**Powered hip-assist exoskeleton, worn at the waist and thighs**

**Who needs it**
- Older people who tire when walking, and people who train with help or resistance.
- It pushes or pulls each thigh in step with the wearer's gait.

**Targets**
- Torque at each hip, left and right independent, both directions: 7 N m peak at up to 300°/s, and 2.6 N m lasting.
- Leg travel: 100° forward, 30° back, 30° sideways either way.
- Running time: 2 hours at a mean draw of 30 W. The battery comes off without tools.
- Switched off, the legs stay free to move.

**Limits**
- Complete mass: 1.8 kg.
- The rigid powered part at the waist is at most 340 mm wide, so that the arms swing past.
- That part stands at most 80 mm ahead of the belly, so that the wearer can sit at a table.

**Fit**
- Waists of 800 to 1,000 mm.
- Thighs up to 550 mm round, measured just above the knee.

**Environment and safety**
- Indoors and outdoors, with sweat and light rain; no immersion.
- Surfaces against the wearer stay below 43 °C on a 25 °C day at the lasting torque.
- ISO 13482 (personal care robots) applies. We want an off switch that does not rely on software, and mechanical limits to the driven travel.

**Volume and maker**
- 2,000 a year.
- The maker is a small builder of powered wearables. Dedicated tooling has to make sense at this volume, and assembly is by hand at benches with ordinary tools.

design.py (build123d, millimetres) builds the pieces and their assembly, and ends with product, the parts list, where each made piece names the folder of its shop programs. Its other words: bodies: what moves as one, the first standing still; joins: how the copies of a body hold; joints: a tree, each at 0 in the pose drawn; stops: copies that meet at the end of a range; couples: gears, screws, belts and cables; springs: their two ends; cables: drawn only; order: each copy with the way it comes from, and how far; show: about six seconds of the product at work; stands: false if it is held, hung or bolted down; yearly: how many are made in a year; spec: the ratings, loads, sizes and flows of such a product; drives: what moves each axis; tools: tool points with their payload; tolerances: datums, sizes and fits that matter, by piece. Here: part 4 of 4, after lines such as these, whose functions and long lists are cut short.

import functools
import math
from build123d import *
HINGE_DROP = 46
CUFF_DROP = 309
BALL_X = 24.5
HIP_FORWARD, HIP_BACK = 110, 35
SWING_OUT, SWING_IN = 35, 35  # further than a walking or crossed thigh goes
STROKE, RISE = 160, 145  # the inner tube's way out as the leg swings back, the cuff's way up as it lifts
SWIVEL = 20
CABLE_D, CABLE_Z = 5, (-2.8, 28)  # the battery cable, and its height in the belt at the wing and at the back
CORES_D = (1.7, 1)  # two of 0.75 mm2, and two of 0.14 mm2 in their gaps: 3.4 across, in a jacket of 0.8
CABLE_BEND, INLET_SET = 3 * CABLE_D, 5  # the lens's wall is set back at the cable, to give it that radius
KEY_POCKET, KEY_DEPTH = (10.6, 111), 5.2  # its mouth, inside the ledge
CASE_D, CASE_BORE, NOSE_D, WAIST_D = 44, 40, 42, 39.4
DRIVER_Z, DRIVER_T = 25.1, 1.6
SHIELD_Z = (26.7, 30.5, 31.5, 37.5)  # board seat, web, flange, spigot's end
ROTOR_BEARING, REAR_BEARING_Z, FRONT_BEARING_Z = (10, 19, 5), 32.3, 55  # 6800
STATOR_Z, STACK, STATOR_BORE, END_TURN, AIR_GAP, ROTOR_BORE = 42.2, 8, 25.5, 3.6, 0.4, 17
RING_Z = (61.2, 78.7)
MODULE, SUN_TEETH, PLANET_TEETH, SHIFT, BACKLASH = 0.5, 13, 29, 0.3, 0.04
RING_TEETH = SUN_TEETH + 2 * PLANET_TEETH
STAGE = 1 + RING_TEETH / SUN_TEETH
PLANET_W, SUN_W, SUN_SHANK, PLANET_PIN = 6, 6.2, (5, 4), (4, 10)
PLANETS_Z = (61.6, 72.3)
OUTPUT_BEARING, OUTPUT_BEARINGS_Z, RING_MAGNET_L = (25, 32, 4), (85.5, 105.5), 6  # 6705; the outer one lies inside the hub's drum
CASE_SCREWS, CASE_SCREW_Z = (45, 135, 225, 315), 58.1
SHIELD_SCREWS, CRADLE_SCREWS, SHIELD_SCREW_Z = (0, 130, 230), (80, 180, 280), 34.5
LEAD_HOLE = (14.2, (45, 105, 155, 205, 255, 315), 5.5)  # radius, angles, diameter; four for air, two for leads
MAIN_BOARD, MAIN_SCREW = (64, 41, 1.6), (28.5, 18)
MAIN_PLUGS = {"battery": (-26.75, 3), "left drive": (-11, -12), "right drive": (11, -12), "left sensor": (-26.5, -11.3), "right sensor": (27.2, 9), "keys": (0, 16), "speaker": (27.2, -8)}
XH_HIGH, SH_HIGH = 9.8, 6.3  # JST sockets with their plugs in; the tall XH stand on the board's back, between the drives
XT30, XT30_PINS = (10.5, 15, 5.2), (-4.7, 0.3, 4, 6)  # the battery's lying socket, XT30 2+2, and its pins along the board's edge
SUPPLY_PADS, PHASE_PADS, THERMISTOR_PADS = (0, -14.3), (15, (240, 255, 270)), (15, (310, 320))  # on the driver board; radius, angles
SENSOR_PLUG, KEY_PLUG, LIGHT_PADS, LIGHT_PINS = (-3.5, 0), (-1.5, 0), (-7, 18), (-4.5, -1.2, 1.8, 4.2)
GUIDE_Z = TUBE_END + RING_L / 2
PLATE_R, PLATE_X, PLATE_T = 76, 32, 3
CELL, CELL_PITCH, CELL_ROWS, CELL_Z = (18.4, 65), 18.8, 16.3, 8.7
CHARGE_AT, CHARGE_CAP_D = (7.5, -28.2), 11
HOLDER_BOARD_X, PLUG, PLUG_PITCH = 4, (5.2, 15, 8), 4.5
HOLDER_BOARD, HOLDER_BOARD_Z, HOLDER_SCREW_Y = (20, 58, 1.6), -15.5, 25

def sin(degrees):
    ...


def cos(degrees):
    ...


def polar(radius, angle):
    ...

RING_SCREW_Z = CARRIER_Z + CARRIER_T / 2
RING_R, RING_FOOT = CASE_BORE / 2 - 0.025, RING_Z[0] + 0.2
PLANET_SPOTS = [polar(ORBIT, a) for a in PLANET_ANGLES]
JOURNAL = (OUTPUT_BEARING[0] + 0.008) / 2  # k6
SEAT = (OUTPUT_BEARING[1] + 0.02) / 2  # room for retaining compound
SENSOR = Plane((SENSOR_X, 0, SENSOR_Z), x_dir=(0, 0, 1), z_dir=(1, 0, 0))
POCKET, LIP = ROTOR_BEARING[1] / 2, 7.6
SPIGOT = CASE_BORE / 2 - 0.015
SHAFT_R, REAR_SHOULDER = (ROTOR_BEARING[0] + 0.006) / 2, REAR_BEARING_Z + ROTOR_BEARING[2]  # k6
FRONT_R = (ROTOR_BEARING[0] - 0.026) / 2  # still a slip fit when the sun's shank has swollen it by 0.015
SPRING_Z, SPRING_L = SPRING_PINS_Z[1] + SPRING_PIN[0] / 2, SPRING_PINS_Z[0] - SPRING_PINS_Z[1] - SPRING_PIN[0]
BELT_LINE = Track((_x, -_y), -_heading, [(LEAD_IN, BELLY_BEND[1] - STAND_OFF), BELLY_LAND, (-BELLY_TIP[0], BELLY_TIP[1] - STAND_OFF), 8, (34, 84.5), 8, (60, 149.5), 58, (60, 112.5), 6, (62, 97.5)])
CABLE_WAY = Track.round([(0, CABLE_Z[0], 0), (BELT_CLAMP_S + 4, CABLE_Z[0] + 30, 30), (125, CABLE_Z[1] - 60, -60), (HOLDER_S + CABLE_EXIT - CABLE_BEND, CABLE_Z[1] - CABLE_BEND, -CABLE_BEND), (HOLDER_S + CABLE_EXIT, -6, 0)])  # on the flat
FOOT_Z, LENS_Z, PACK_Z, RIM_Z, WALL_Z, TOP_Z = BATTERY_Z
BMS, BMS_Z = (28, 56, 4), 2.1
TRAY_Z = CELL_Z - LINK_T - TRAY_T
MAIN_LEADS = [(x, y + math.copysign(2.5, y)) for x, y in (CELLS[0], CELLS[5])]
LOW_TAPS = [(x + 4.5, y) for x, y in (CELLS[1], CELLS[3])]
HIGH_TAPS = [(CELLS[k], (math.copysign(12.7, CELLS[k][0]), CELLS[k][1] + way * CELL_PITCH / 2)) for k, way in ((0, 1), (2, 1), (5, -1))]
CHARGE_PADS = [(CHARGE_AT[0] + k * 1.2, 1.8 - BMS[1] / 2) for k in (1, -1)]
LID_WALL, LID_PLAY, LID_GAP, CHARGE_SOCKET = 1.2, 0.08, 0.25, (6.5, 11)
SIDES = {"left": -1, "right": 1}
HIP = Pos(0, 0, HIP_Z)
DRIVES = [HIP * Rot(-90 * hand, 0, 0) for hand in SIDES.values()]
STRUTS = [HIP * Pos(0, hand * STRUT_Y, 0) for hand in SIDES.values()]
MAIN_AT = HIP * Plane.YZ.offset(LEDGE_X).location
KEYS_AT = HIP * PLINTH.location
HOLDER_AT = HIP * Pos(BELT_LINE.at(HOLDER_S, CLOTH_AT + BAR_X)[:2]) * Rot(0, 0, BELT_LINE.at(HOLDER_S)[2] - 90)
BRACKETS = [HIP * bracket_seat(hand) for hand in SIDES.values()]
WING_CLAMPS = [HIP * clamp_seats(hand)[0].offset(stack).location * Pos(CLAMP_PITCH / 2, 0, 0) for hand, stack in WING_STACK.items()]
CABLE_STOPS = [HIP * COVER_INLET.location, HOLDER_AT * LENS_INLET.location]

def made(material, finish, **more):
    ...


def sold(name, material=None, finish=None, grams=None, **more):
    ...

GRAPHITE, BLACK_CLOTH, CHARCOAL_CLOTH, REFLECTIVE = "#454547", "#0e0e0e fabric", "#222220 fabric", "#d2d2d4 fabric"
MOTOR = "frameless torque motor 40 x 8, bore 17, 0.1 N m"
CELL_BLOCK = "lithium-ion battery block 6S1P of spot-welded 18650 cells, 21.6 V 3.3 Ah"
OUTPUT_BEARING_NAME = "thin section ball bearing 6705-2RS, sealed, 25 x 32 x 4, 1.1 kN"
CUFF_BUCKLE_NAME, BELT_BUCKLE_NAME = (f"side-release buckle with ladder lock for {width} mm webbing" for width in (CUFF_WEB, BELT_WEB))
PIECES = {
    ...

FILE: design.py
    "Belt lining": made("fabric", CHARCOAL_CLOTH),
    "Belt reflector": made("fabric", REFLECTIVE),
    "Belt strap": made("fabric", "#171717 fabric"),
    "Wear patch": made("PP", "black plastic"),
    "Anchor tab": made("fabric", "#171717 fabric"),
    "Side pad": made("foam", "#222220 foam"),
    "Clamp plate": made("aluminium 5052-H32", "aluminium"),
    "Clamp pad": made("foam", "#222220 foam"),
    "Battery holder": made("PC-ABS V0", "#3c3c3e plastic"),
    "Light lens": made("PC", "#4a4a4d plastic"),
    "Battery case": made("PC-ABS V0", "#3c3c3e plastic"),
    "Battery lid": made("PC-ABS V0", "#3c3c3e plastic"),
    "Charge cap": made("silicone", "#333335 rubber"),
    "Cell tray": made("PC-ABS V0", "#3c3c3e plastic"),
    "Cell pad": made("foam", "#222220 foam"),

    "Stator": sold(MOTOR, "laminated silicon steel", "steel", 29.5),
    "Windings": sold(MOTOR, "copper, potted", "copper", 30),
    "Rotor": sold(MOTOR, "steel ring with neodymium magnets", "nickel", 22.4),
    "Rotor magnet": sold("encoder magnet 6 x 2.5, neodymium N35H, magnetised diametrically", "neodymium", "nickel", 0.53),
    "Ring magnet": sold("bonded neodymium ring magnet 25 x 28 x 6, magnetised across", "bonded neodymium", "black", 4.4),
    "Rotor bearing inner ring": sold("BEARING 6800"),
    "Rotor bearing outer ring": sold("BEARING 6800"),
    "Output bearing inner ring": sold(OUTPUT_BEARING_NAME, "bearing steel", "steel", 2.5),
    "Output bearing outer ring": sold(OUTPUT_BEARING_NAME, "bearing steel", "steel", 4.5),
    "Wave washer": sold("wave spring washer for bearing 626, 18.6 x 15.3 x 0.25, 25 N", "spring steel", "bright steel", 0.17, flexible=True),
    "Planet pin": sold("hardened dowel pin 4 m6 x 10, steel, ISO 8734", "hardened steel, 60 HRC", "ground steel", 0.99),
    "Chassis sleeve": sold("spacer sleeve for M3, 3.2 x 5 x 3.5, aluminium", "aluminium", "aluminium", 0.11),
    "Chassis washer": sold("large washer M3, 3.2 x 9 x 0.8, ISO 7093", "steel", "zinc steel", 0.35),
    "Lead sleeve": sold("silicone sleeving 4.5 x 0.5", "silicone", "white rubber", 0.06),
    "Cable stop": sold("strain relief grommet, moulded on the 5 mm battery cable", "TPE", "black rubber", 0.14),
    "Strap fastener": sold("hook and loop tape 25 x 52, sew-on", "fabric", BLACK_CLOTH, 0.8),
    "Strap keeper": sold("elastic keeper for 38 mm webbing", "fabric", BLACK_CLOTH, 0.3),
    "Hinge bush": sold("wrapped composite bush 5 x 7 x 5", "mild steel strip with sintered bronze and PTFE lining", "tin-plated steel", 0.71),
    "Speaker": sold("miniature speaker 20 mm, 8 ohm, 0.5 W, waterproof polyester cone", "steel", "zinc steel", 2.5),
    "Cell": sold(CELL_BLOCK, "nickel-plated steel", "green plastic", 46),
    "Cell link": sold(CELL_BLOCK, "nickel-plated steel", "nickel", 0.2),
    "Protection board": sold("battery protection board 6S 15 A with balancing, thermistor and fuse, varnished", "FR4", "green", 9),
    "Pack socket": sold("three-pole battery socket, keyed, 15 A", "PA6 and brass", "yellow plastic", 1),
    "Pack plug": sold("three-pole battery plug, keyed, 15 A", "PA6 and brass", "yellow plastic", 1),
    "Charge socket": sold("DC socket 3.5 x 1.3, 30 V 2 A", "brass and PBT", "nickel", 1.2),
    "Cuff buckle socket": sold(CUFF_BUCKLE_NAME, "acetal", "#3a3a3c plastic", 4.5),
    "Cuff buckle plug": sold(CUFF_BUCKLE_NAME, "acetal", "#3a3a3c plastic", 3),
    "Belt buckle socket": sold(BELT_BUCKLE_NAME, "acetal", "#3a3a3c plastic", 9),
    "Belt buckle plug": sold(BELT_BUCKLE_NAME, "acetal", "#3a3a3c plastic", 6),
    **{name: sold("polyester binding tape 18 x 0.5", "fabric", BLACK_CLOTH, grams) for name, grams in (("Belt binding", 4), ("Cuff binding", 2.2), ("Side pad binding", 0.9), ("Sleeve binding", 0.2))},
    **{name: sold(standard) for name, standard in {
        "Clinch nut": "CLINCH M3", "Holder insert": "INSERT M3x4", "Stud insert": "INSERT M4x8",
        "Chassis screw": "ISO7380 M3x10", "Wing screw": "ISO10642 M3x10", "Holder screw": "ISO10642 M3x6", "Hub screw": "ISO4762 M3x10",
        "Cradle screw": "ISO7380 M2.5x8", "Case screw": "ISO7380 M2.5x6", "Cap screw": "ISO10642 M2.5x6", "Lug screw": "ISO10642 M2.5x10", "Shield screw": "ISO10642 M2x5",
        "Main board screw": "ISO7045 M2x5", "Driver screw": "ISO7045 M2x4", "Sensor screw": "ISO7045 M2x4",
        "Socket screw": "TAPPING 2.2x6.5", "Cover screw": "TAPPING 2.2x6.5", "Panel screw": "TAPPING 2.2x6.5", "Lens screw": "TAPPING 2.2x9.5",
        "Ring screw": "ISO7380 M2.5x4", "Hub dowel": "ISO2338 2.5x8", "Head pin": "ISO2338 3x6", "Anchor pin": "ISO2338 2.5x15"}.items()},
    "Eyelet screw": sold("ISO10642 M2x5", finish="blackened steel"),
}
for _name, _piece in PIECES.items():
    if "bought" not in _piece:
        _piece["folder"] = _name.lower().replace(" ", "_")

UP, DOWN, BEHIND, AHEAD = [0, 0, 1], [0, 0, -1], [1, 0, 0], [-1, 0, 0]
PER_SIDE = {"Cradle screw": 3, "Lead sleeve": 2, "Rotor bearing inner ring": 2, "Rotor bearing outer ring": 2, "Shield screw": 3, "Driver screw": 3, "Case screw": 4, "Ring screw": 4, "Sun": 2, "Planet": 6, "Planet pin": 6,
            "Thrust washer": 2, "Output bearing inner ring": 2, "Output bearing outer ring": 2, "Sensor screw": 2, "Cap screw": 3, "Hub dowel": 2, "Hub screw": 6, "Hinge bush": 2, "Eyelet screw": 2,
            "Slide ring": 2, "Anchor pin": 2, "Socket screw": 2, "Thigh pad": 2, "Plate sleeve": 2, "Sleeve binding": 2, "Clinch nut": 2, "Wing screw": 2}


def spot(frame, *point):
    return [round(v, 3) for v in (frame * Pos(*point)).position]


def way(frame, *vector):
    return [round(v, 5) for v in (frame * Pos(*vector)).position - frame.position]


def put(copies, direction=None, travel=30, **more):
    return {"put": [copies] if isinstance(copies, str) else list(copies), **({"from": direction, "travel": travel} if direction else {}), **more}


def numbered(name, count):
    return [f"{name}-{k + 1}" for k in range(count)]


class Side:
    """Bodies, joints, joins and steps of assembly of one leg."""

    def __init__(self, index):
        self.index, (self.name, self.hand) = index, list(SIDES.items())[index]
        self.drive, self.strut = DRIVES[index], STRUTS[index]
        self.out, self.inward = [0, self.hand, 0], [0, -self.hand, 0]
        self.panel = self.name.title() + " panel-1"

    def all(self, *names):
        return [f"{name}-{self.index * PER_SIDE.get(name, 1) + k + 1}" for name in names for k in range(PER_SIDE.get(name, 1))]

    def one(self, name, k=0):
        return self.all(name)[k]

    def its(self, word):
        return f"{self.name} {word}"

    def bodies(self):
        every, one, its = self.all, self.one, self.its
        return {its("rotor"): [*every("Rotor", "Rotor shaft", "Rotor magnet", "Rotor bearing inner ring"), one("Sun")],
                its("first carrier"): [one("First carrier"), one("Sun", 1), one("Thrust washer", 1), *every("Planet pin")[:3]],
                **{its(f"planet {k + 1}"): [one("Planet", k)] for k in range(6)},
                its("hub"): [*every("Output carrier", "Output bearing inner ring", "Ring magnet", "Hub sleeve", "Hub", "Hub dowel", "Hub screw", "Hub cap", "Trim ring", "Vent mesh", "Hinge bush"), *every("Planet pin")[3:]],
                its("strut"): every("Strut head", "Hinge pin", "Hinge knob", "Head pin", "Bumper", "Outer tube", "Reflective stripe", "Eyelet", "Eyelet screw", "Guide ring", "Strut collar", "Return spring") + [one("Anchor pin")],
                its("slider"): every("Inner tube", "Slide ring", "Stop ring", "End piece", "Tip cap", "Foot buffer") + [one("Anchor pin", 1)],
                its("carriage"): every("Carriage", "Stud insert", "Ball stud", "Swivel buffer"),
                its("cuff"): every("Thigh plate", "Ball socket", "Socket screw", "Thigh pad", "Plate sleeve", "Sleeve binding", "Cuff band", "Cuff binding", "Cuff reflector", "Cuff strap", "Buckle loop",
                                   "Strap fastener", "Cuff buckle socket", "Cuff buckle plug")}

    def joints(self):
        its = self.its
        hinge = lambda name, on, moves, at, **more: {"name": its(name), "type": "hinge", "on": on, "moves": its(moves), "at": at, "axis": [0, 1, 0], **more}
        # The wearer's leg leads side hinge, telescope, cuff slide and swivel; taken off, they swing freely, and the spring draws the telescope in.
        # A leg swings fully inward when it is lifted and crosses the other.
        return [hinge("hip", "housing", "hub", spot(self.strut, 0, 0, 0), range=[-HIP_BACK, HIP_FORWARD]),
                hinge("rotor", "housing", "rotor", spot(self.drive, 0, 0, STATOR_Z + STACK / 2)),
                hinge("first carrier", "housing", "first carrier", spot(self.drive, 0, 0, RING_SCREW_Z)),
                *[hinge(f"planet {k + 1}", its(("first carrier", "hub")[k // 3]), f"planet {k + 1}", spot(self.drive, *PLANET_SPOTS[k % 3], PLANETS_Z[k // 3] + PLANET_W / 2)) for k in range(6)],
                hinge("side hinge", its("hub"), "strut", spot(self.strut, 0, 0, -HINGE_DROP), axis=[self.hand, 0, 0], range=[-SWING_IN, SWING_OUT], holds_by="load", after={its("hip"): 60}),
                {"name": its("telescope"), "type": "slide", "on": its("strut"), "moves": its("slider"), "at": spot(self.strut, 0, 0, GUIDE_Z), "axis": DOWN, "range": [0, STROKE]},
                {"name": its("cuff slide"), "type": "slide", "on": its("slider"), "moves": its("carriage"), "at": spot(self.strut, 0, 0, -CUFF_DROP), "axis": UP, "range": [0, RISE], "holds_by": "load"},
                {"name": its("swivel"), "type": "ball", "on": its("carriage"), "moves": its("cuff"), "at": spot(self.strut, BALL_X, 0, -CUFF_DROP), "axis": BEHIND, "range": [-SWIVEL, SWIVEL], "holds_by": "load"}]

    def stops(self):
        one, its = self.one, self.its
        return [{"joint": its("side hinge"), "at": at, "between": [one("Strut head"), one("Hub")]} for at in (-SWING_IN, SWING_OUT)] + [
            {"joint": its("telescope"), "at": 0, "between": [one("Inner tube"), one("Bumper")]},
            {"joint": its("telescope"), "at": STROKE, "between": [one("Stop ring"), one("Guide ring")]},
            {"joint": its("cuff slide"), "at": 0, "between": [one("Carriage"), one("Foot buffer")]},
            {"joint": its("cuff slide"), "at": RISE, "between": [one("Ball stud"), one("Inner tube")]}]

    def spring(self):
        return {"copy": self.one("Return spring"), "from": [self.its("strut"), spot(self.strut, 0, 0, SPRING_Z + SPRING_L)], "to": [self.its("slider"), spot(self.strut, 0, 0, SPRING_Z)]}

    def couples(self):
        one, its = self.one, self.its
        return [{"follows": its("first carrier"), "drive": its("hip"), "ratio": STAGE, "between": [one("Sun", 1), one("Planet", 3)], "planet": True},
                {"follows": its("rotor"), "drive": its("first carrier"), "ratio": STAGE, "between": [one("Sun"), one("Planet")], "planet": True},
                *[{"follows": its(f"planet {k + 1}"), "drive": its(("first carrier", "hip")[k // 3]), "ratio": -RING_TEETH / PLANET_TEETH, "between": [one("Planet", k), one("Ring gear")], "planet": True} for k in range(6)]]

    def joins(self):
        every, one = self.all, self.one
        # Bearings, ring gear and rotor are bonded with retaining compound, the rear rotor bearing under the wave washer's load; the lead sleeves with silicone.
        # The buckle loop is sewn to itself round both bars. The strap's tab closes by hook and loop, so the band comes off for washing; its other end is locked in the plug's ladder
        pairs = {"press": [("Output bearing inner ring", "Output carrier"), ("Hub dowel", "Output carrier"), ("Hinge bush", "Hub"), ("Head pin", "Strut head"), ("Stud insert", "Carriage"), ("Clinch nut", "Wing bracket")],
                 "glue": [("Stator", "Motor case"), ("Output bearing outer ring", "Gear housing"), ("Ring gear", "Gear housing"), ("Lead sleeve", "End shield"), ("Rotor", "Rotor shaft"), ("Rotor magnet", "Rotor shaft"),
                          ("Ring magnet", "Output carrier"), ("Trim ring", "Hub cap"), ("Vent mesh", "Hub cap"), ("Strut head", "Outer tube"), ("Bumper", "Strut head"), ("Reflective stripe", "Outer tube"),
                          ("Strut collar", "Outer tube"), ("End piece", "Inner tube"), ("Foot buffer", "End piece"), ("Tip cap", "End piece"), ("Stop ring", "Inner tube"), ("Swivel buffer", "Ball stud"), ("Thigh pad", "Thigh plate")],
                 "snap": [("Hub cap", "Hub"), ("Guide ring", "Outer tube"), ("Slide ring", "Inner tube")],
                 "sew": [("Cuff binding", "Cuff band"), ("Cuff reflector", "Cuff band"), ("Cuff strap", "Cuff binding"), ("Strap fastener", "Cuff strap"),
                         ("Buckle loop", "Thigh plate"), ("Buckle loop", "Cuff buckle socket")],
                 "tie": [("Cuff strap", "Cuff buckle plug"), ("Cuff strap", "Thigh plate")]}
        return [[copy, one(base), kind] for kind, listed in pairs.items() for name, base in listed for copy in every(name)] + [
            [one("Sun"), one("Rotor shaft"), "press"], [one("Sun", 1), one("First carrier"), "press"], [one("Rotor bearing inner ring"), one("Rotor shaft"), "press"],
            [one("Rotor bearing inner ring", 1), one("Rotor shaft"), "glue"], [one("Rotor bearing outer ring", 1), one("Motor case"), "glue"], [one("Anchor pin"), one("Strut head"), "press"],
            *[[one("Planet pin", k), one(("First carrier", "Output carrier")[k // 3]), "press"] for k in range(6)],
            [one("Rotor bearing outer ring"), one("End shield"), "glue"], *[[one("Sleeve binding", k), one(name, k), "sew"] for name in ("Thigh pad", "Plate sleeve") for k in (0, 1)]]

    def round_about(self, name, angles):
        return [put(copy, way(self.drive, *polar(1, angle), 0), 15) for copy, angle in zip(self.all(name), angles)]

    def drive_steps(self):
        every, one, its, out, inward = self.all, self.one, self.its, self.out, self.inward
        rings = lambda name, k: [one(f"{name} bearing {ring} ring", k) for ring in ("inner", "outer")]
        # The rotor goes in on a guide sleeve over its sun, which the front bearing centres before the magnets reach the stator.
        return [{"group": its("rotor"), "steps": [put(one("Rotor shaft")), put(one("Rotor"), inward), put(one("Rotor magnet"), inward), put(one("Sun"), out), put(rings("Rotor", 0), inward)]},
                {"group": its("shield"), "steps": [put(one("End shield")), put(every("Lead sleeve"), out), put(one("Wave washer"), out)]},
                {"group": its("motor"), "steps": [put(one("Motor case")), put(rings("Rotor", 1), inward), put(every("Stator", "Windings"), inward), put("@" + its("rotor"), inward, 50), put("@" + its("shield"), inward),
                                                  *self.round_about("Shield screw", SHIELD_SCREWS), put(one("Driver board"), inward), put(every("Driver screw"), inward)]},
                {"group": its("first carrier"), "steps": [put(one("First carrier")), put(one("Sun", 1), out), put(every("Planet pin")[:3], inward)]},
                {"group": its("output carrier"), "steps": [put(one("Output carrier")), put(every("Planet pin")[3:], inward), put(every("Hub dowel"), out)]},
                {"group": its("drive"), "steps": [
                    put(one("Gear housing")), put(one("Ring gear"), inward), *self.round_about("Ring screw", CASE_SCREWS), put("@" + its("output carrier"), inward, 70), put(rings("Output", 0), out, 40),
                    put(one("Ring magnet"), out), put(one("Bearing spacer"), out), put(rings("Output", 1), out), put(every("Planet")[3:], inward), put(one("Thrust washer", 1), inward),
                    put("@" + its("first carrier"), inward), put(every("Planet")[:3], inward), put(one("Thrust washer"), inward), put("@" + its("motor"), inward),
                    *self.round_about("Case screw", CASE_SCREWS), put(one("Sensor board"), BEHIND), put(every("Sensor screw"), BEHIND)]}]

    def hub_steps(self):
        every, one, its, out = self.all, self.one, self.its, self.out
        return [{"group": its("bracket"), "steps": [put(one("Wing bracket")), put(every("Clinch nut"), way(BRACKETS[self.index], 0, 0, 1), 10)]},
                {"group": its("panel"), "steps": [put(self.panel), put("@" + its("bracket"), self.inward), put(one("Panel screw"), self.inward)]}, put("@" + its("panel"), out, 80),
                put(one("Bearing cap"), out), put(every("Cap screw", "Lug screw"), out), put(one("Hub sleeve"), out),
                {"group": its("hub"), "steps": [put(one("Hub")), put(one("Hinge bush"), AHEAD), put(one("Hinge bush", 1), BEHIND)]}, put("@" + its("hub"), out), put(every("Hub screw"), out),
                {"group": its("cap"), "steps": [put(one("Hub cap")), put(one("Trim ring"), out), put(one("Vent mesh"), self.inward)]}, put("@" + its("cap"), out)]

    def leg_steps(self):
        every, one, its = self.all, self.one, self.its
        # A spring puller, from the inner tube's open foot, draws the spring's lower hook down and over its pin.
        return [{"group": its("head"), "steps": [put(one("Strut head")), put(one("Bumper"), DOWN), put(one("Return spring"), DOWN), put(one("Anchor pin"), BEHIND)]},
                {"group": its("slider"), "steps": [put(one("Inner tube")), put(one("Stop ring"), UP, 80), put(one("Anchor pin", 1), self.out), put(one("Slide ring", 1), UP, 80),
                                                   put(one("Slide ring"), UP), put("@" + its("head"), UP, 80)]},
                {"group": its("end"), "steps": [put(one("End piece")), put(one("Foot buffer"), UP), put(one("Tip cap"), DOWN)]},
                {"group": its("carriage"), "steps": [put(one("Carriage")), put(one("Stud insert"), BEHIND)]},
                {"group": its("thigh plate"), "steps": [put(one("Thigh plate")), put(one("Ball stud"), BEHIND, 40), put(one("Swivel buffer"), AHEAD)]},
                {"group": its("band"), "steps": [put(one("Cuff band")), put(one("Cuff reflector"), [0, -1, 0]), put(one("Cuff binding"), in_place="wound")]},
                {"group": its("leg"), "steps": [
                    put(one("Outer tube")), put(one("Guide ring"), DOWN), put("@" + its("slider"), UP, 280), put(one("Head pin"), BEHIND), put(one("Strut collar"), DOWN, 40),
                    put("@" + its("carriage"), DOWN, 50), put("@" + its("end"), DOWN), put(one("Eyelet"), BEHIND), put(every("Eyelet screw"), BEHIND), put(one("Reflective stripe"), self.out), put("@" + its("thigh plate"), BEHIND),
                    put(one("Ball socket"), BEHIND), put(every("Socket screw"), BEHIND), put(every("Thigh pad"), BEHIND), put(one("Plate sleeve"), [-1, -1, 0], 8), put(one("Plate sleeve", 1), [-1, 1, 0], 8),
                    put(every("Sleeve binding"), in_place="wound"), put("@" + its("band"), DOWN, 90), put(every("Cuff buckle socket", "Cuff buckle plug"), [0, -1, 0]),
                    put(one("Buckle loop"), in_place="threaded"), put(one("Cuff strap"), in_place="threaded"), put(one("Strap fastener"), UP)]},
                put("@" + its("leg"), DOWN, 40), put(one("Hinge pin"), AHEAD), put(one("Hinge knob"), BEHIND, 12)]


# Hub, lug, cap, case and cradle screws, hinge knobs and ball studs go in with medium thread lock; the gears are packed with grease.
# The battery cable comes with its plug and both stops. It is laid between the foam pieces before the lining is sewn on; each stop drops into an open notch.
# The drives' leads are plugged into the back of the main board before this is screwed down, the others into its front after; the cover goes on last.
LEGS = [Side(0), Side(1)]
KEYS_UP, TO_WEARER = way(KEYS_AT, 0, 0, 1), way(HOLDER_AT, -1, 0, 0)
WING_WAYS = [way(clamp, 0, 0, 1) for clamp in WING_CLAMPS]
HOUSING_STEPS = [
    {"group": "chassis", "steps": [put("Cradle-1"), *[step for leg in LEGS for step in (put("@" + leg.its("drive"), leg.out), *leg.round_about("Cradle screw", CRADLE_SCREWS))]]},
    put("Shell-1"), put(numbered("Chassis sleeve", 4), BEHIND), put("@chassis", path=[[-1, 0, 0], [0, -280, 0]]), put(numbered("Chassis washer", 4), BEHIND), put(numbered("Chassis screw", 4), BEHIND),
    put("Key board-1", UP), put("Keypad-1", KEYS_UP), put("Control strip-1", KEYS_UP),
    put("Main board-1", BEHIND), put(numbered("Main board screw", 4), BEHIND)]
BELT_STEPS = [
    {"group": "holder", "steps": [put("Battery holder-1"), put(numbered("Holder insert", 4), TO_WEARER, 10)]},
    {"group": "light board", "steps": [put("Light board-1"), put("Pack plug-1", UP)]},
    {"group": "lens", "steps": [put("Light lens-1"), put("Cable stop-2", UP)]},
    {"group": "belt", "steps": [put("Belt stiffener-1"), *[put(f"{layer}-1", UP, 100) for layer in ("Belt cover", "Wear patch", "Belt reflector", "Lower belt foam", "Upper belt foam", "Belt lining")],
                                put("Belt binding-1", in_place="wound"), put("@holder", way(HOLDER_AT, 1, 0, 0)), put(numbered("Clamp plate", 4)[2:], TO_WEARER), put(numbered("Holder screw", 4), TO_WEARER),
                                put(numbered("Clamp pad", 3)[1:], TO_WEARER), put("@light board", DOWN), put("@lens", DOWN), put(numbered("Lens screw", 2), DOWN)]},
    put("@belt", UP, 150), put("Clamp plate-1", WING_WAYS[0]), put(LEGS[0].all("Wing screw"), WING_WAYS[0]), put("Clamp pad-1", WING_WAYS[0]),
    put(["Belt buckle socket-1", "Belt buckle plug-1"], UP, 80), put("Anchor tab-1", in_place="threaded"), put("Clamp plate-2", DOWN, 45), put(LEGS[1].all("Wing screw"), WING_WAYS[1]),
    {"group": "side pad", "steps": [put("Side pad-1"), put("Side pad binding-1", in_place="wound")]}, put("@side pad", [0.3, -1, 0]), put("Belt strap-1", in_place="threaded"), put("Strap keeper-1", in_place="threaded"),
    {"group": "cover", "steps": [put("Body cover-1"), put("Speaker-1", AHEAD), put("Cable stop-1", AHEAD)]}, put("@cover", BEHIND), put(numbered("Cover screw", 4), BEHIND), put("Belly pad-1", BEHIND)]
# Cells, tray and protection board are wired and tested in the open, and go into the case as one core.
BATTERY_STEPS = [
    {"group": "protection", "steps": [put("Protection board-1"), put("Pack socket-1", DOWN)]},
    {"group": "core", "steps": [put("Cell tray-1"), put(numbered("Cell", 6) + numbered("Cell link", 5), UP), put("@protection", DOWN), put("Cell pad-1", UP)]},
    {"group": "battery", "steps": [put("Battery case-1"), put("@core", UP, 90), put("Battery lid-1", UP, 60), put("Charge socket-1", UP), put("Charge cap-1", UP)]},
    put("@battery", UP, 100)]
FIXED_JOINS = {
    "glue": [("Control strip-1", "Shell-1"), ("Speaker-1", "Body cover-1"), ("Belly pad-1", "Body cover-1"), ("Battery lid-1", "Battery case-1"), ("Charge socket-1", "Battery lid-1"),
             ("Key board-1", "Shell-1"), ("Protection board-1", "Cell tray-1"), *zip(numbered("Clamp pad", 3), ("Clamp plate-1", "Clamp plate-3", "Clamp plate-4")), *[(bed, cell) for bed in ("Cell pad-1", "Cell tray-1") for cell in numbered("Cell", 6)]],
    "press": [(copy, "Battery holder-1") for copy in numbered("Holder insert", 4)] + [(copy, "Shell-1") for copy in numbered("Chassis sleeve", 4)] + [("Charge cap-1", "Charge socket-1")],
    "solder": [("Pack plug-1", "Light board-1"), ("Pack socket-1", "Protection board-1")],
    "snap": [("Battery case-1", "Light lens-1")],
    "sew": [*[("Belt binding-1", f"{layer}-1") for layer in ("Belt cover", "Belt stiffener", "Upper belt foam", "Lower belt foam", "Belt lining", "Belt strap")],
            ("Belt reflector-1", "Belt cover-1"), ("Side pad binding-1", "Side pad-1"), ("Side pad-1", "Anchor tab-1"), ("Wear patch-1", "Belt cover-1"),
            ("Anchor tab-1", "Belt buckle socket-1"), ("Strap keeper-1", "Belt strap-1")],
    "weld": [(f"Cell link-{k + 1}", f"Cell-{k + 1 + far}") for k in range(5) for far in (0, 1)],  # spot welds, made by the block's maker
    "tie": [("Belt strap-1", "Belt buckle plug-1")]}  # in the plug's ladder lock


def cable(d, finish, points):
    ways = [(Vector(*points[min(k + 1, len(points) - 1)]) - Vector(*points[max(k - 1, 0)])).normalized() for k in range(len(points))]
    return {"d": d, "finish": finish, "through": [["housing", point, [round(v, 3) for v in ahead]] for point, ahead in zip(points, ways)]}


def via(frame, *points):
    return [spot(frame, *point) for point in points]


def on_main(plug, du=0.0, dv=0.0, above=SH_HIGH):
    u, v = MAIN_PLUGS[plug]
    return spot(MAIN_AT, u + du, v + dv, MAIN_BOARD[2] + above)


def arch(plug, high, du, dv, turn=180):
    """A lead that rises out of its plug and bends over about a centre that far to the side."""
    return [on_main(plug, du * (1 - cos(a)), dv * (1 - cos(a)), high + math.hypot(du, dv) * sin(a)) for a in range(0, turn + 1, 45)]


def in_belt(along):
    s, z, _ = CABLE_WAY.at(along)
    return spot(HIP, *BELT_LINE.at(s)[:2], z)

def battery_cores():
    """Behind each stop the battery cable fans out: to the pins of its plug, and in loops to the light board's pads."""
    (thick, thin), (x, y), top = CORES_D, LIGHT_PADS, HOLDER_BOARD_Z + HOLDER_BOARD[2]
    cores = [(thick, "red", (thick / 2, 0), 6), (thick, "black", (-thick / 2, 0), 3.6), (thin, "yellow", (0, 1.1), 1.8), (thin, "white", (0, -1.1), 0.4)]
    for (d, colour, lay, bow), pin, pad in zip(cores, XT30_PINS, LIGHT_PINS):
        yield cable(d, colour + " rubber", [spot(CABLE_STOPS[0], *lay, 3), *[on_main("battery", -XT30[0] / 2 - before, pin, XT30[2] / 2) for before in (3, 0)]])
        loop = via(HOLDER_AT * Pos(HOLDER_BOARD_X + x, y + pad, top), (bow - 0.6, bow + 2, 3 + bow / 3), (bow / 6, bow / 6, 2 + bow / 4), (0, 0, 0))
        yield cable(d, colour + " rubber", [spot(CABLE_STOPS[1], *lay, 3), *loop])


DRIVE_LOOPS = [[(3, -10, -14), (-8, -7, -12), (-15, -4, -4), (-15, -4, 4)], [(6, 10, -9), (3, 8, 0), (-2, 6, 7), (-9, 4, 6), (-12, 4, -2)]]


def drive_cables(leg):
    hand, x, y = leg.hand, SUPPLY_PADS[0], -SUPPLY_PADS[1]
    pads = lambda radius, angles: [(polar(radius, a), polar(LEAD_HOLE[0] + 0.8, angles[0] / 2 + angles[-1] / 2 + (a - angles[0] / 2 - angles[-1] / 2) / 3)) for a in angles]
    lead = lambda pad, hole: via(leg.drive, (*pad, SHIELD_Z[0]), (*hole, SHIELD_Z[1] + 1), (*hole, STATOR_Z - END_TURN))
    plug, sensor = leg.its("drive"), leg.its("sensor")
    level = MAIN_PLUGS[sensor][1]
    loop = via(HIP, *DRIVE_LOOPS[leg.index])  # slack, to plug it in before the board is screwed down
    return [cable(1.3, "black rubber", [on_main(plug, above=-MAIN_BOARD[2] - XH_HIGH), *loop, *via(leg.drive, (x - 9, y * 0.7, 5), (x - 2, y, 10), (x, y, 17), (x, y, DRIVER_Z))]),
            cable(0.8, "grey rubber", [*arch(sensor, SH_HIGH, hand * 2.4, 0), *via(HIP, (27.2, hand * 32.6, level), (25.6, hand * 37, level), (25.4, hand * 46, level * 0.8), (25, hand * 62, level * 0.3)),
                                       *via(leg.drive * SENSOR.location, (-16, 0, 6.4), (-8, 0, 6.9), (SENSOR_PLUG[0], 0, 5.4))]),
            *[cable(1.2, colour + " rubber", lead(*ends)) for colour, ends in zip(("red", "yellow", "blue"), pads(*PHASE_PADS))],
            *[cable(0.7, "white rubber", lead(*ends)) for ends in pads(*THERMISTOR_PADS)]]


def pack_cables():
    """Every lead passes the tray and a plated hole of the protection board, and is soldered on its open underside."""
    top = CELL_Z + CELL[1] + 0.6
    down = lambda x, y: [(x, y, CELL_Z), (x, y, TRAY_Z), (x, y, BMS_Z)]
    mains = [cable(1.8, colour + " rubber", via(HOLDER_AT, *down(*pad))) for colour, pad in zip(("black", "red"), MAIN_LEADS)]
    taps = [cable(0.8, "white rubber", via(HOLDER_AT, (x + math.copysign(2.5, x), y, top), (u, y + (v - y) * 0.7, top), (u, v, top - 6), *down(u, v))) for (x, y), (u, v) in HIGH_TAPS]
    low = [cable(0.8, "white rubber", via(HOLDER_AT, *down(*pad))) for pad in LOW_TAPS]
    # The charge leads are coiled: 40 mm of slack bring them out through the lid, where the socket is soldered on.
    socket = TOP_Z - 1 - CHARGE_SOCKET[1]
    coil = lambda start: via(HOLDER_AT * Pos(CHARGE_AT), (*polar(1.2, start), socket), *[(*polar(3.2, start + 90 * k), socket - 4 - 3 * k) for k in range(17)])
    charge = [cable(1.2, colour + " rubber", coil(start) + via(HOLDER_AT, *down(*pad))) for colour, start, pad in zip(("red", "black"), (0, 180), CHARGE_PADS)]
    return mains + taps + low + charge


SPEAKER_LEAD = [(0, 0, SH_HIGH), (0, 2.5, 8.4), (0, 9, 8), (-5, 20, 7), (-10, 23, 7), (-13, 18, 7), (-13, 11, 6), (-17.3, 8, 5.5)]  # from its socket, with slack for the cover

# Rails: the pack (6S, 21.6 V, 3.3 Ah, protected at 15 A, charged through its own socket) feeds a 10 A fuse on the light board, right at its plug.
#   VPACK, 8.6 A peak: from the fuse through the belt cable (2 x 0.75 and 2 x 0.14 mm2 in a PUR jacket, 15 A plug) to the main board's load switch.
#   VBAT, behind that switch: by a flat lead (7 x 0.34 mm2, two cores and pins to each pole) to each driver board, 4.2 A peak: 7 N m up to 350 degrees a second.
#   The cells take the braking energy, less when they are full; a suppressor diode clips the peaks.
#   The night light's four LEDs hang in series on the pack; a transistor on the main board switches them over the belt cable.
#   3.3 V, 30 uA: a regulator on VPACK, for the power latch; nothing else is fed when the product is off.
#   5 V, 1 A: step-down on VBAT, for the amplifier. 3.3 V, 0.3 A: regulator behind it, for processor, motion sensor, CAN, keys and hip sensors.
#   3.3 V, 0.1 A: a step-down on each driver board, for its processor, encoder and CAN.
# Motors: a three-phase bridge (8 A peak) on each driver board, three leads through the end shield; the winding's thermistor has two more. There are no brakes and no fans:
#   each driver lowers its current once the winding passes 70 C.
# Rotor encoders sit on the driver boards, which report over CAN in the drive leads. Hip angle sensors reach the main board by the flat grey leads (I2C).
# Stop: the power key, over the flat key lead, toggles a flip-flop on the main board. Off, it holds ENABLE of both bridges low and opens the load switch, without the processors,
#   until the key is pressed again. The processor can switch off, but not on.
CABLES = [
    cable(CABLE_D, "black rubber", [
        *via(CABLE_STOPS[1], (0, 0, 3), *[(0, CABLE_BEND * (1 - cos(a)), -2.25 - CABLE_BEND * sin(a)) for a in range(0, 91, 18)]),
        *[in_belt(CABLE_WAY.length - along) for along in range(15, 50, 5)],
        *[in_belt(CABLE_WAY.length - 55 - (CABLE_WAY.length - 59) * k / 22) for k in range(23)], *via(HIP, (37.4, -71, -1.2), (31.7, -60.5, 1)), *via(CABLE_STOPS[0], (0, 0, -2), (0, 0, 3))]),
    *battery_cores(),
    *(lead for leg in LEGS for lead in drive_cables(leg)),
    cable(0.8, "white rubber", [*via(KEYS_AT, (KEY_PLUG[0] + 2.5, 0, -KEY_DEPTH - 1.5), (5.5, 0, -KEY_DEPTH - 2.7), (12, 0, -KEY_DEPTH - 3.6)), *via(HIP, (14, 0, 24), (23, 0, 21.5)), *arch("keys", SH_HIGH, 0, 2.4)[::-1]]),
    *[cable(0.8, colour + " rubber", [on_main("speaker", du + k, dv + k, above) for du, dv, above in SPEAKER_LEAD])
      for colour, k in (("red", 0.5), ("black", -0.5))],
    *pack_cables()]


def reach(leg, hip, length):
    """The strut follows the thigh: longer behind the wearer, shorter in front. The return spring keeps the telescope as short as the cuff lets it be."""
    return {leg.its("hip"): hip, leg.its("telescope"): max(length - CUFF_DROP, 0), leg.its("cuff slide"): max(CUFF_DROP - length, 0)}


STANDING, STEP_AHEAD, STEP_BEHIND, KNEE_UP = (0, 370), (35, 300), (-18, 400), (105, 178)
STRIDE = [{"move": {**reach(LEGS[k % 2], *STEP_AHEAD), **reach(LEGS[1 - k % 2], *STEP_BEHIND)}, "seconds": 0.8} for k in range(4)]
RATED, PEAK = 2.6, 7  # N m at the hip: 0.073 and 0.2 at the motor, 41.8 to 1, 85%; at the rated torque each winding loses 4.5 W


def seats(shoulder, *listed):
    """Round seats (radius, z, band) that are held to plus or minus their band on the diameter, and run true to the first."""
    features = [{"at": [r, 0, z], "size": [-band, band], "ra": 0.8, **({"position": 0.03} if k else {})} for k, (r, z, band) in enumerate(listed)]
    return {"general": "ISO 2768-mK", "datums": [[shoulder[0], 0, shoulder[1]], features[0]["at"]], "features": features}


product = {
    "name": "Hip-assist exoskeleton",
    "yearly": 2000,
    "pieces": PIECES,
    "bodies": {"housing": [], **{name: copies for leg in LEGS for name, copies in leg.bodies().items()}},
    "joins": [[a, b, kind] for kind, pairs in FIXED_JOINS.items() for a, b in pairs] + [join for leg in LEGS for join in leg.joins()],
    "joints": [joint for leg in LEGS for joint in leg.joints()],
    "stops": [stop for leg in LEGS for stop in leg.stops()],
    "springs": [leg.spring() for leg in LEGS],
    "couples": [couple for leg in LEGS for couple in leg.couples()],
    "drives": [{"joint": leg.its("hip"), "by": leg.all("Stator", "Rotor"), "rated": RATED, "peak": PEAK, "speed": 600, "brake": False} for leg in LEGS],
    "tools": [{"on": leg.one("Thigh plate"), "at": spot(leg.strut, PLATE_X, 0, -CUFF_DROP), "payload_kg": 0.5} for leg in LEGS],
    "cables": CABLES,
    "order": [*(step for leg in LEGS for step in leg.drive_steps()), *HOUSING_STEPS, *(step for leg in LEGS for step in leg.hub_steps() + leg.leg_steps()), *BELT_STEPS, *BATTERY_STEPS],
    "show": [{"light": True, "seconds": 0.4}, *STRIDE,
             {"move": {**reach(LEGS[0], *KNEE_UP), **reach(LEGS[1], *STANDING), "left swivel.tilt": 10}, "seconds": 1.1},
             {"move": {**reach(LEGS[0], *STANDING), "left swivel.tilt": 0, **{leg.its("side hinge"): 26 for leg in LEGS}}, "seconds": 1.1},
             {"move": {leg.its(joint): 0 for leg in LEGS for joint in ("side hinge", "telescope")}, "seconds": 0.6}],
    "stands": False,
    "spec": {"grams": 1800, "volts": 21.6, "watts": 30, "run_hours": 2,
             "loads": [load for leg in LEGS for load in ({"joint": leg.its("hip"), "newton_metres": PEAK}, {"on": leg.one("Thigh plate"), "newtons": round(1000 * PEAK / CUFF_DROP), "way": BEHIND})]},
    "tolerances": {"Output carrier": seats((JOURNAL + 0.5, OUTPUT_BEARINGS_Z[0]), (JOURNAL, OUTPUT_BEARINGS_Z[0] + 2, 0.007)),
                   "Gear housing": seats((SEAT - 0.5, OUTPUT_BEARINGS_Z[0]), (SEAT, OUTPUT_BEARINGS_Z[0] + 2, 0.008), (CASE_BORE / 2, RING_SCREW_Z, 0.012)),
                   "Ring gear": seats((RING_R - 1.5, RING_Z[1]), (RING_R, RING_SCREW_Z, 0.012)),
                   "Motor case": seats((POCKET - 1, FRONT_BEARING_Z + ROTOR_BEARING[2]), (POCKET + 0.01, FRONT_BEARING_Z + 2, 0.008), (CASE_BORE / 2 + 0.01, STATOR_Z, 0.012), (SPIGOT, CASE_SCREW_Z, 0.012)),
                   "End shield": seats((SPIGOT + 1, SHIELD_Z[2]), (SPIGOT, SHIELD_Z[3] - 1, 0.012), (POCKET + 0.01, REAR_BEARING_Z + 2, 0.008)),
                   "Rotor shaft": seats((SHAFT_R + 0.5, FRONT_BEARING_Z), (FRONT_R, FRONT_BEARING_Z + 2, 0.005), (SHAFT_R, REAR_BEARING_Z + 2, 0.005))},
}
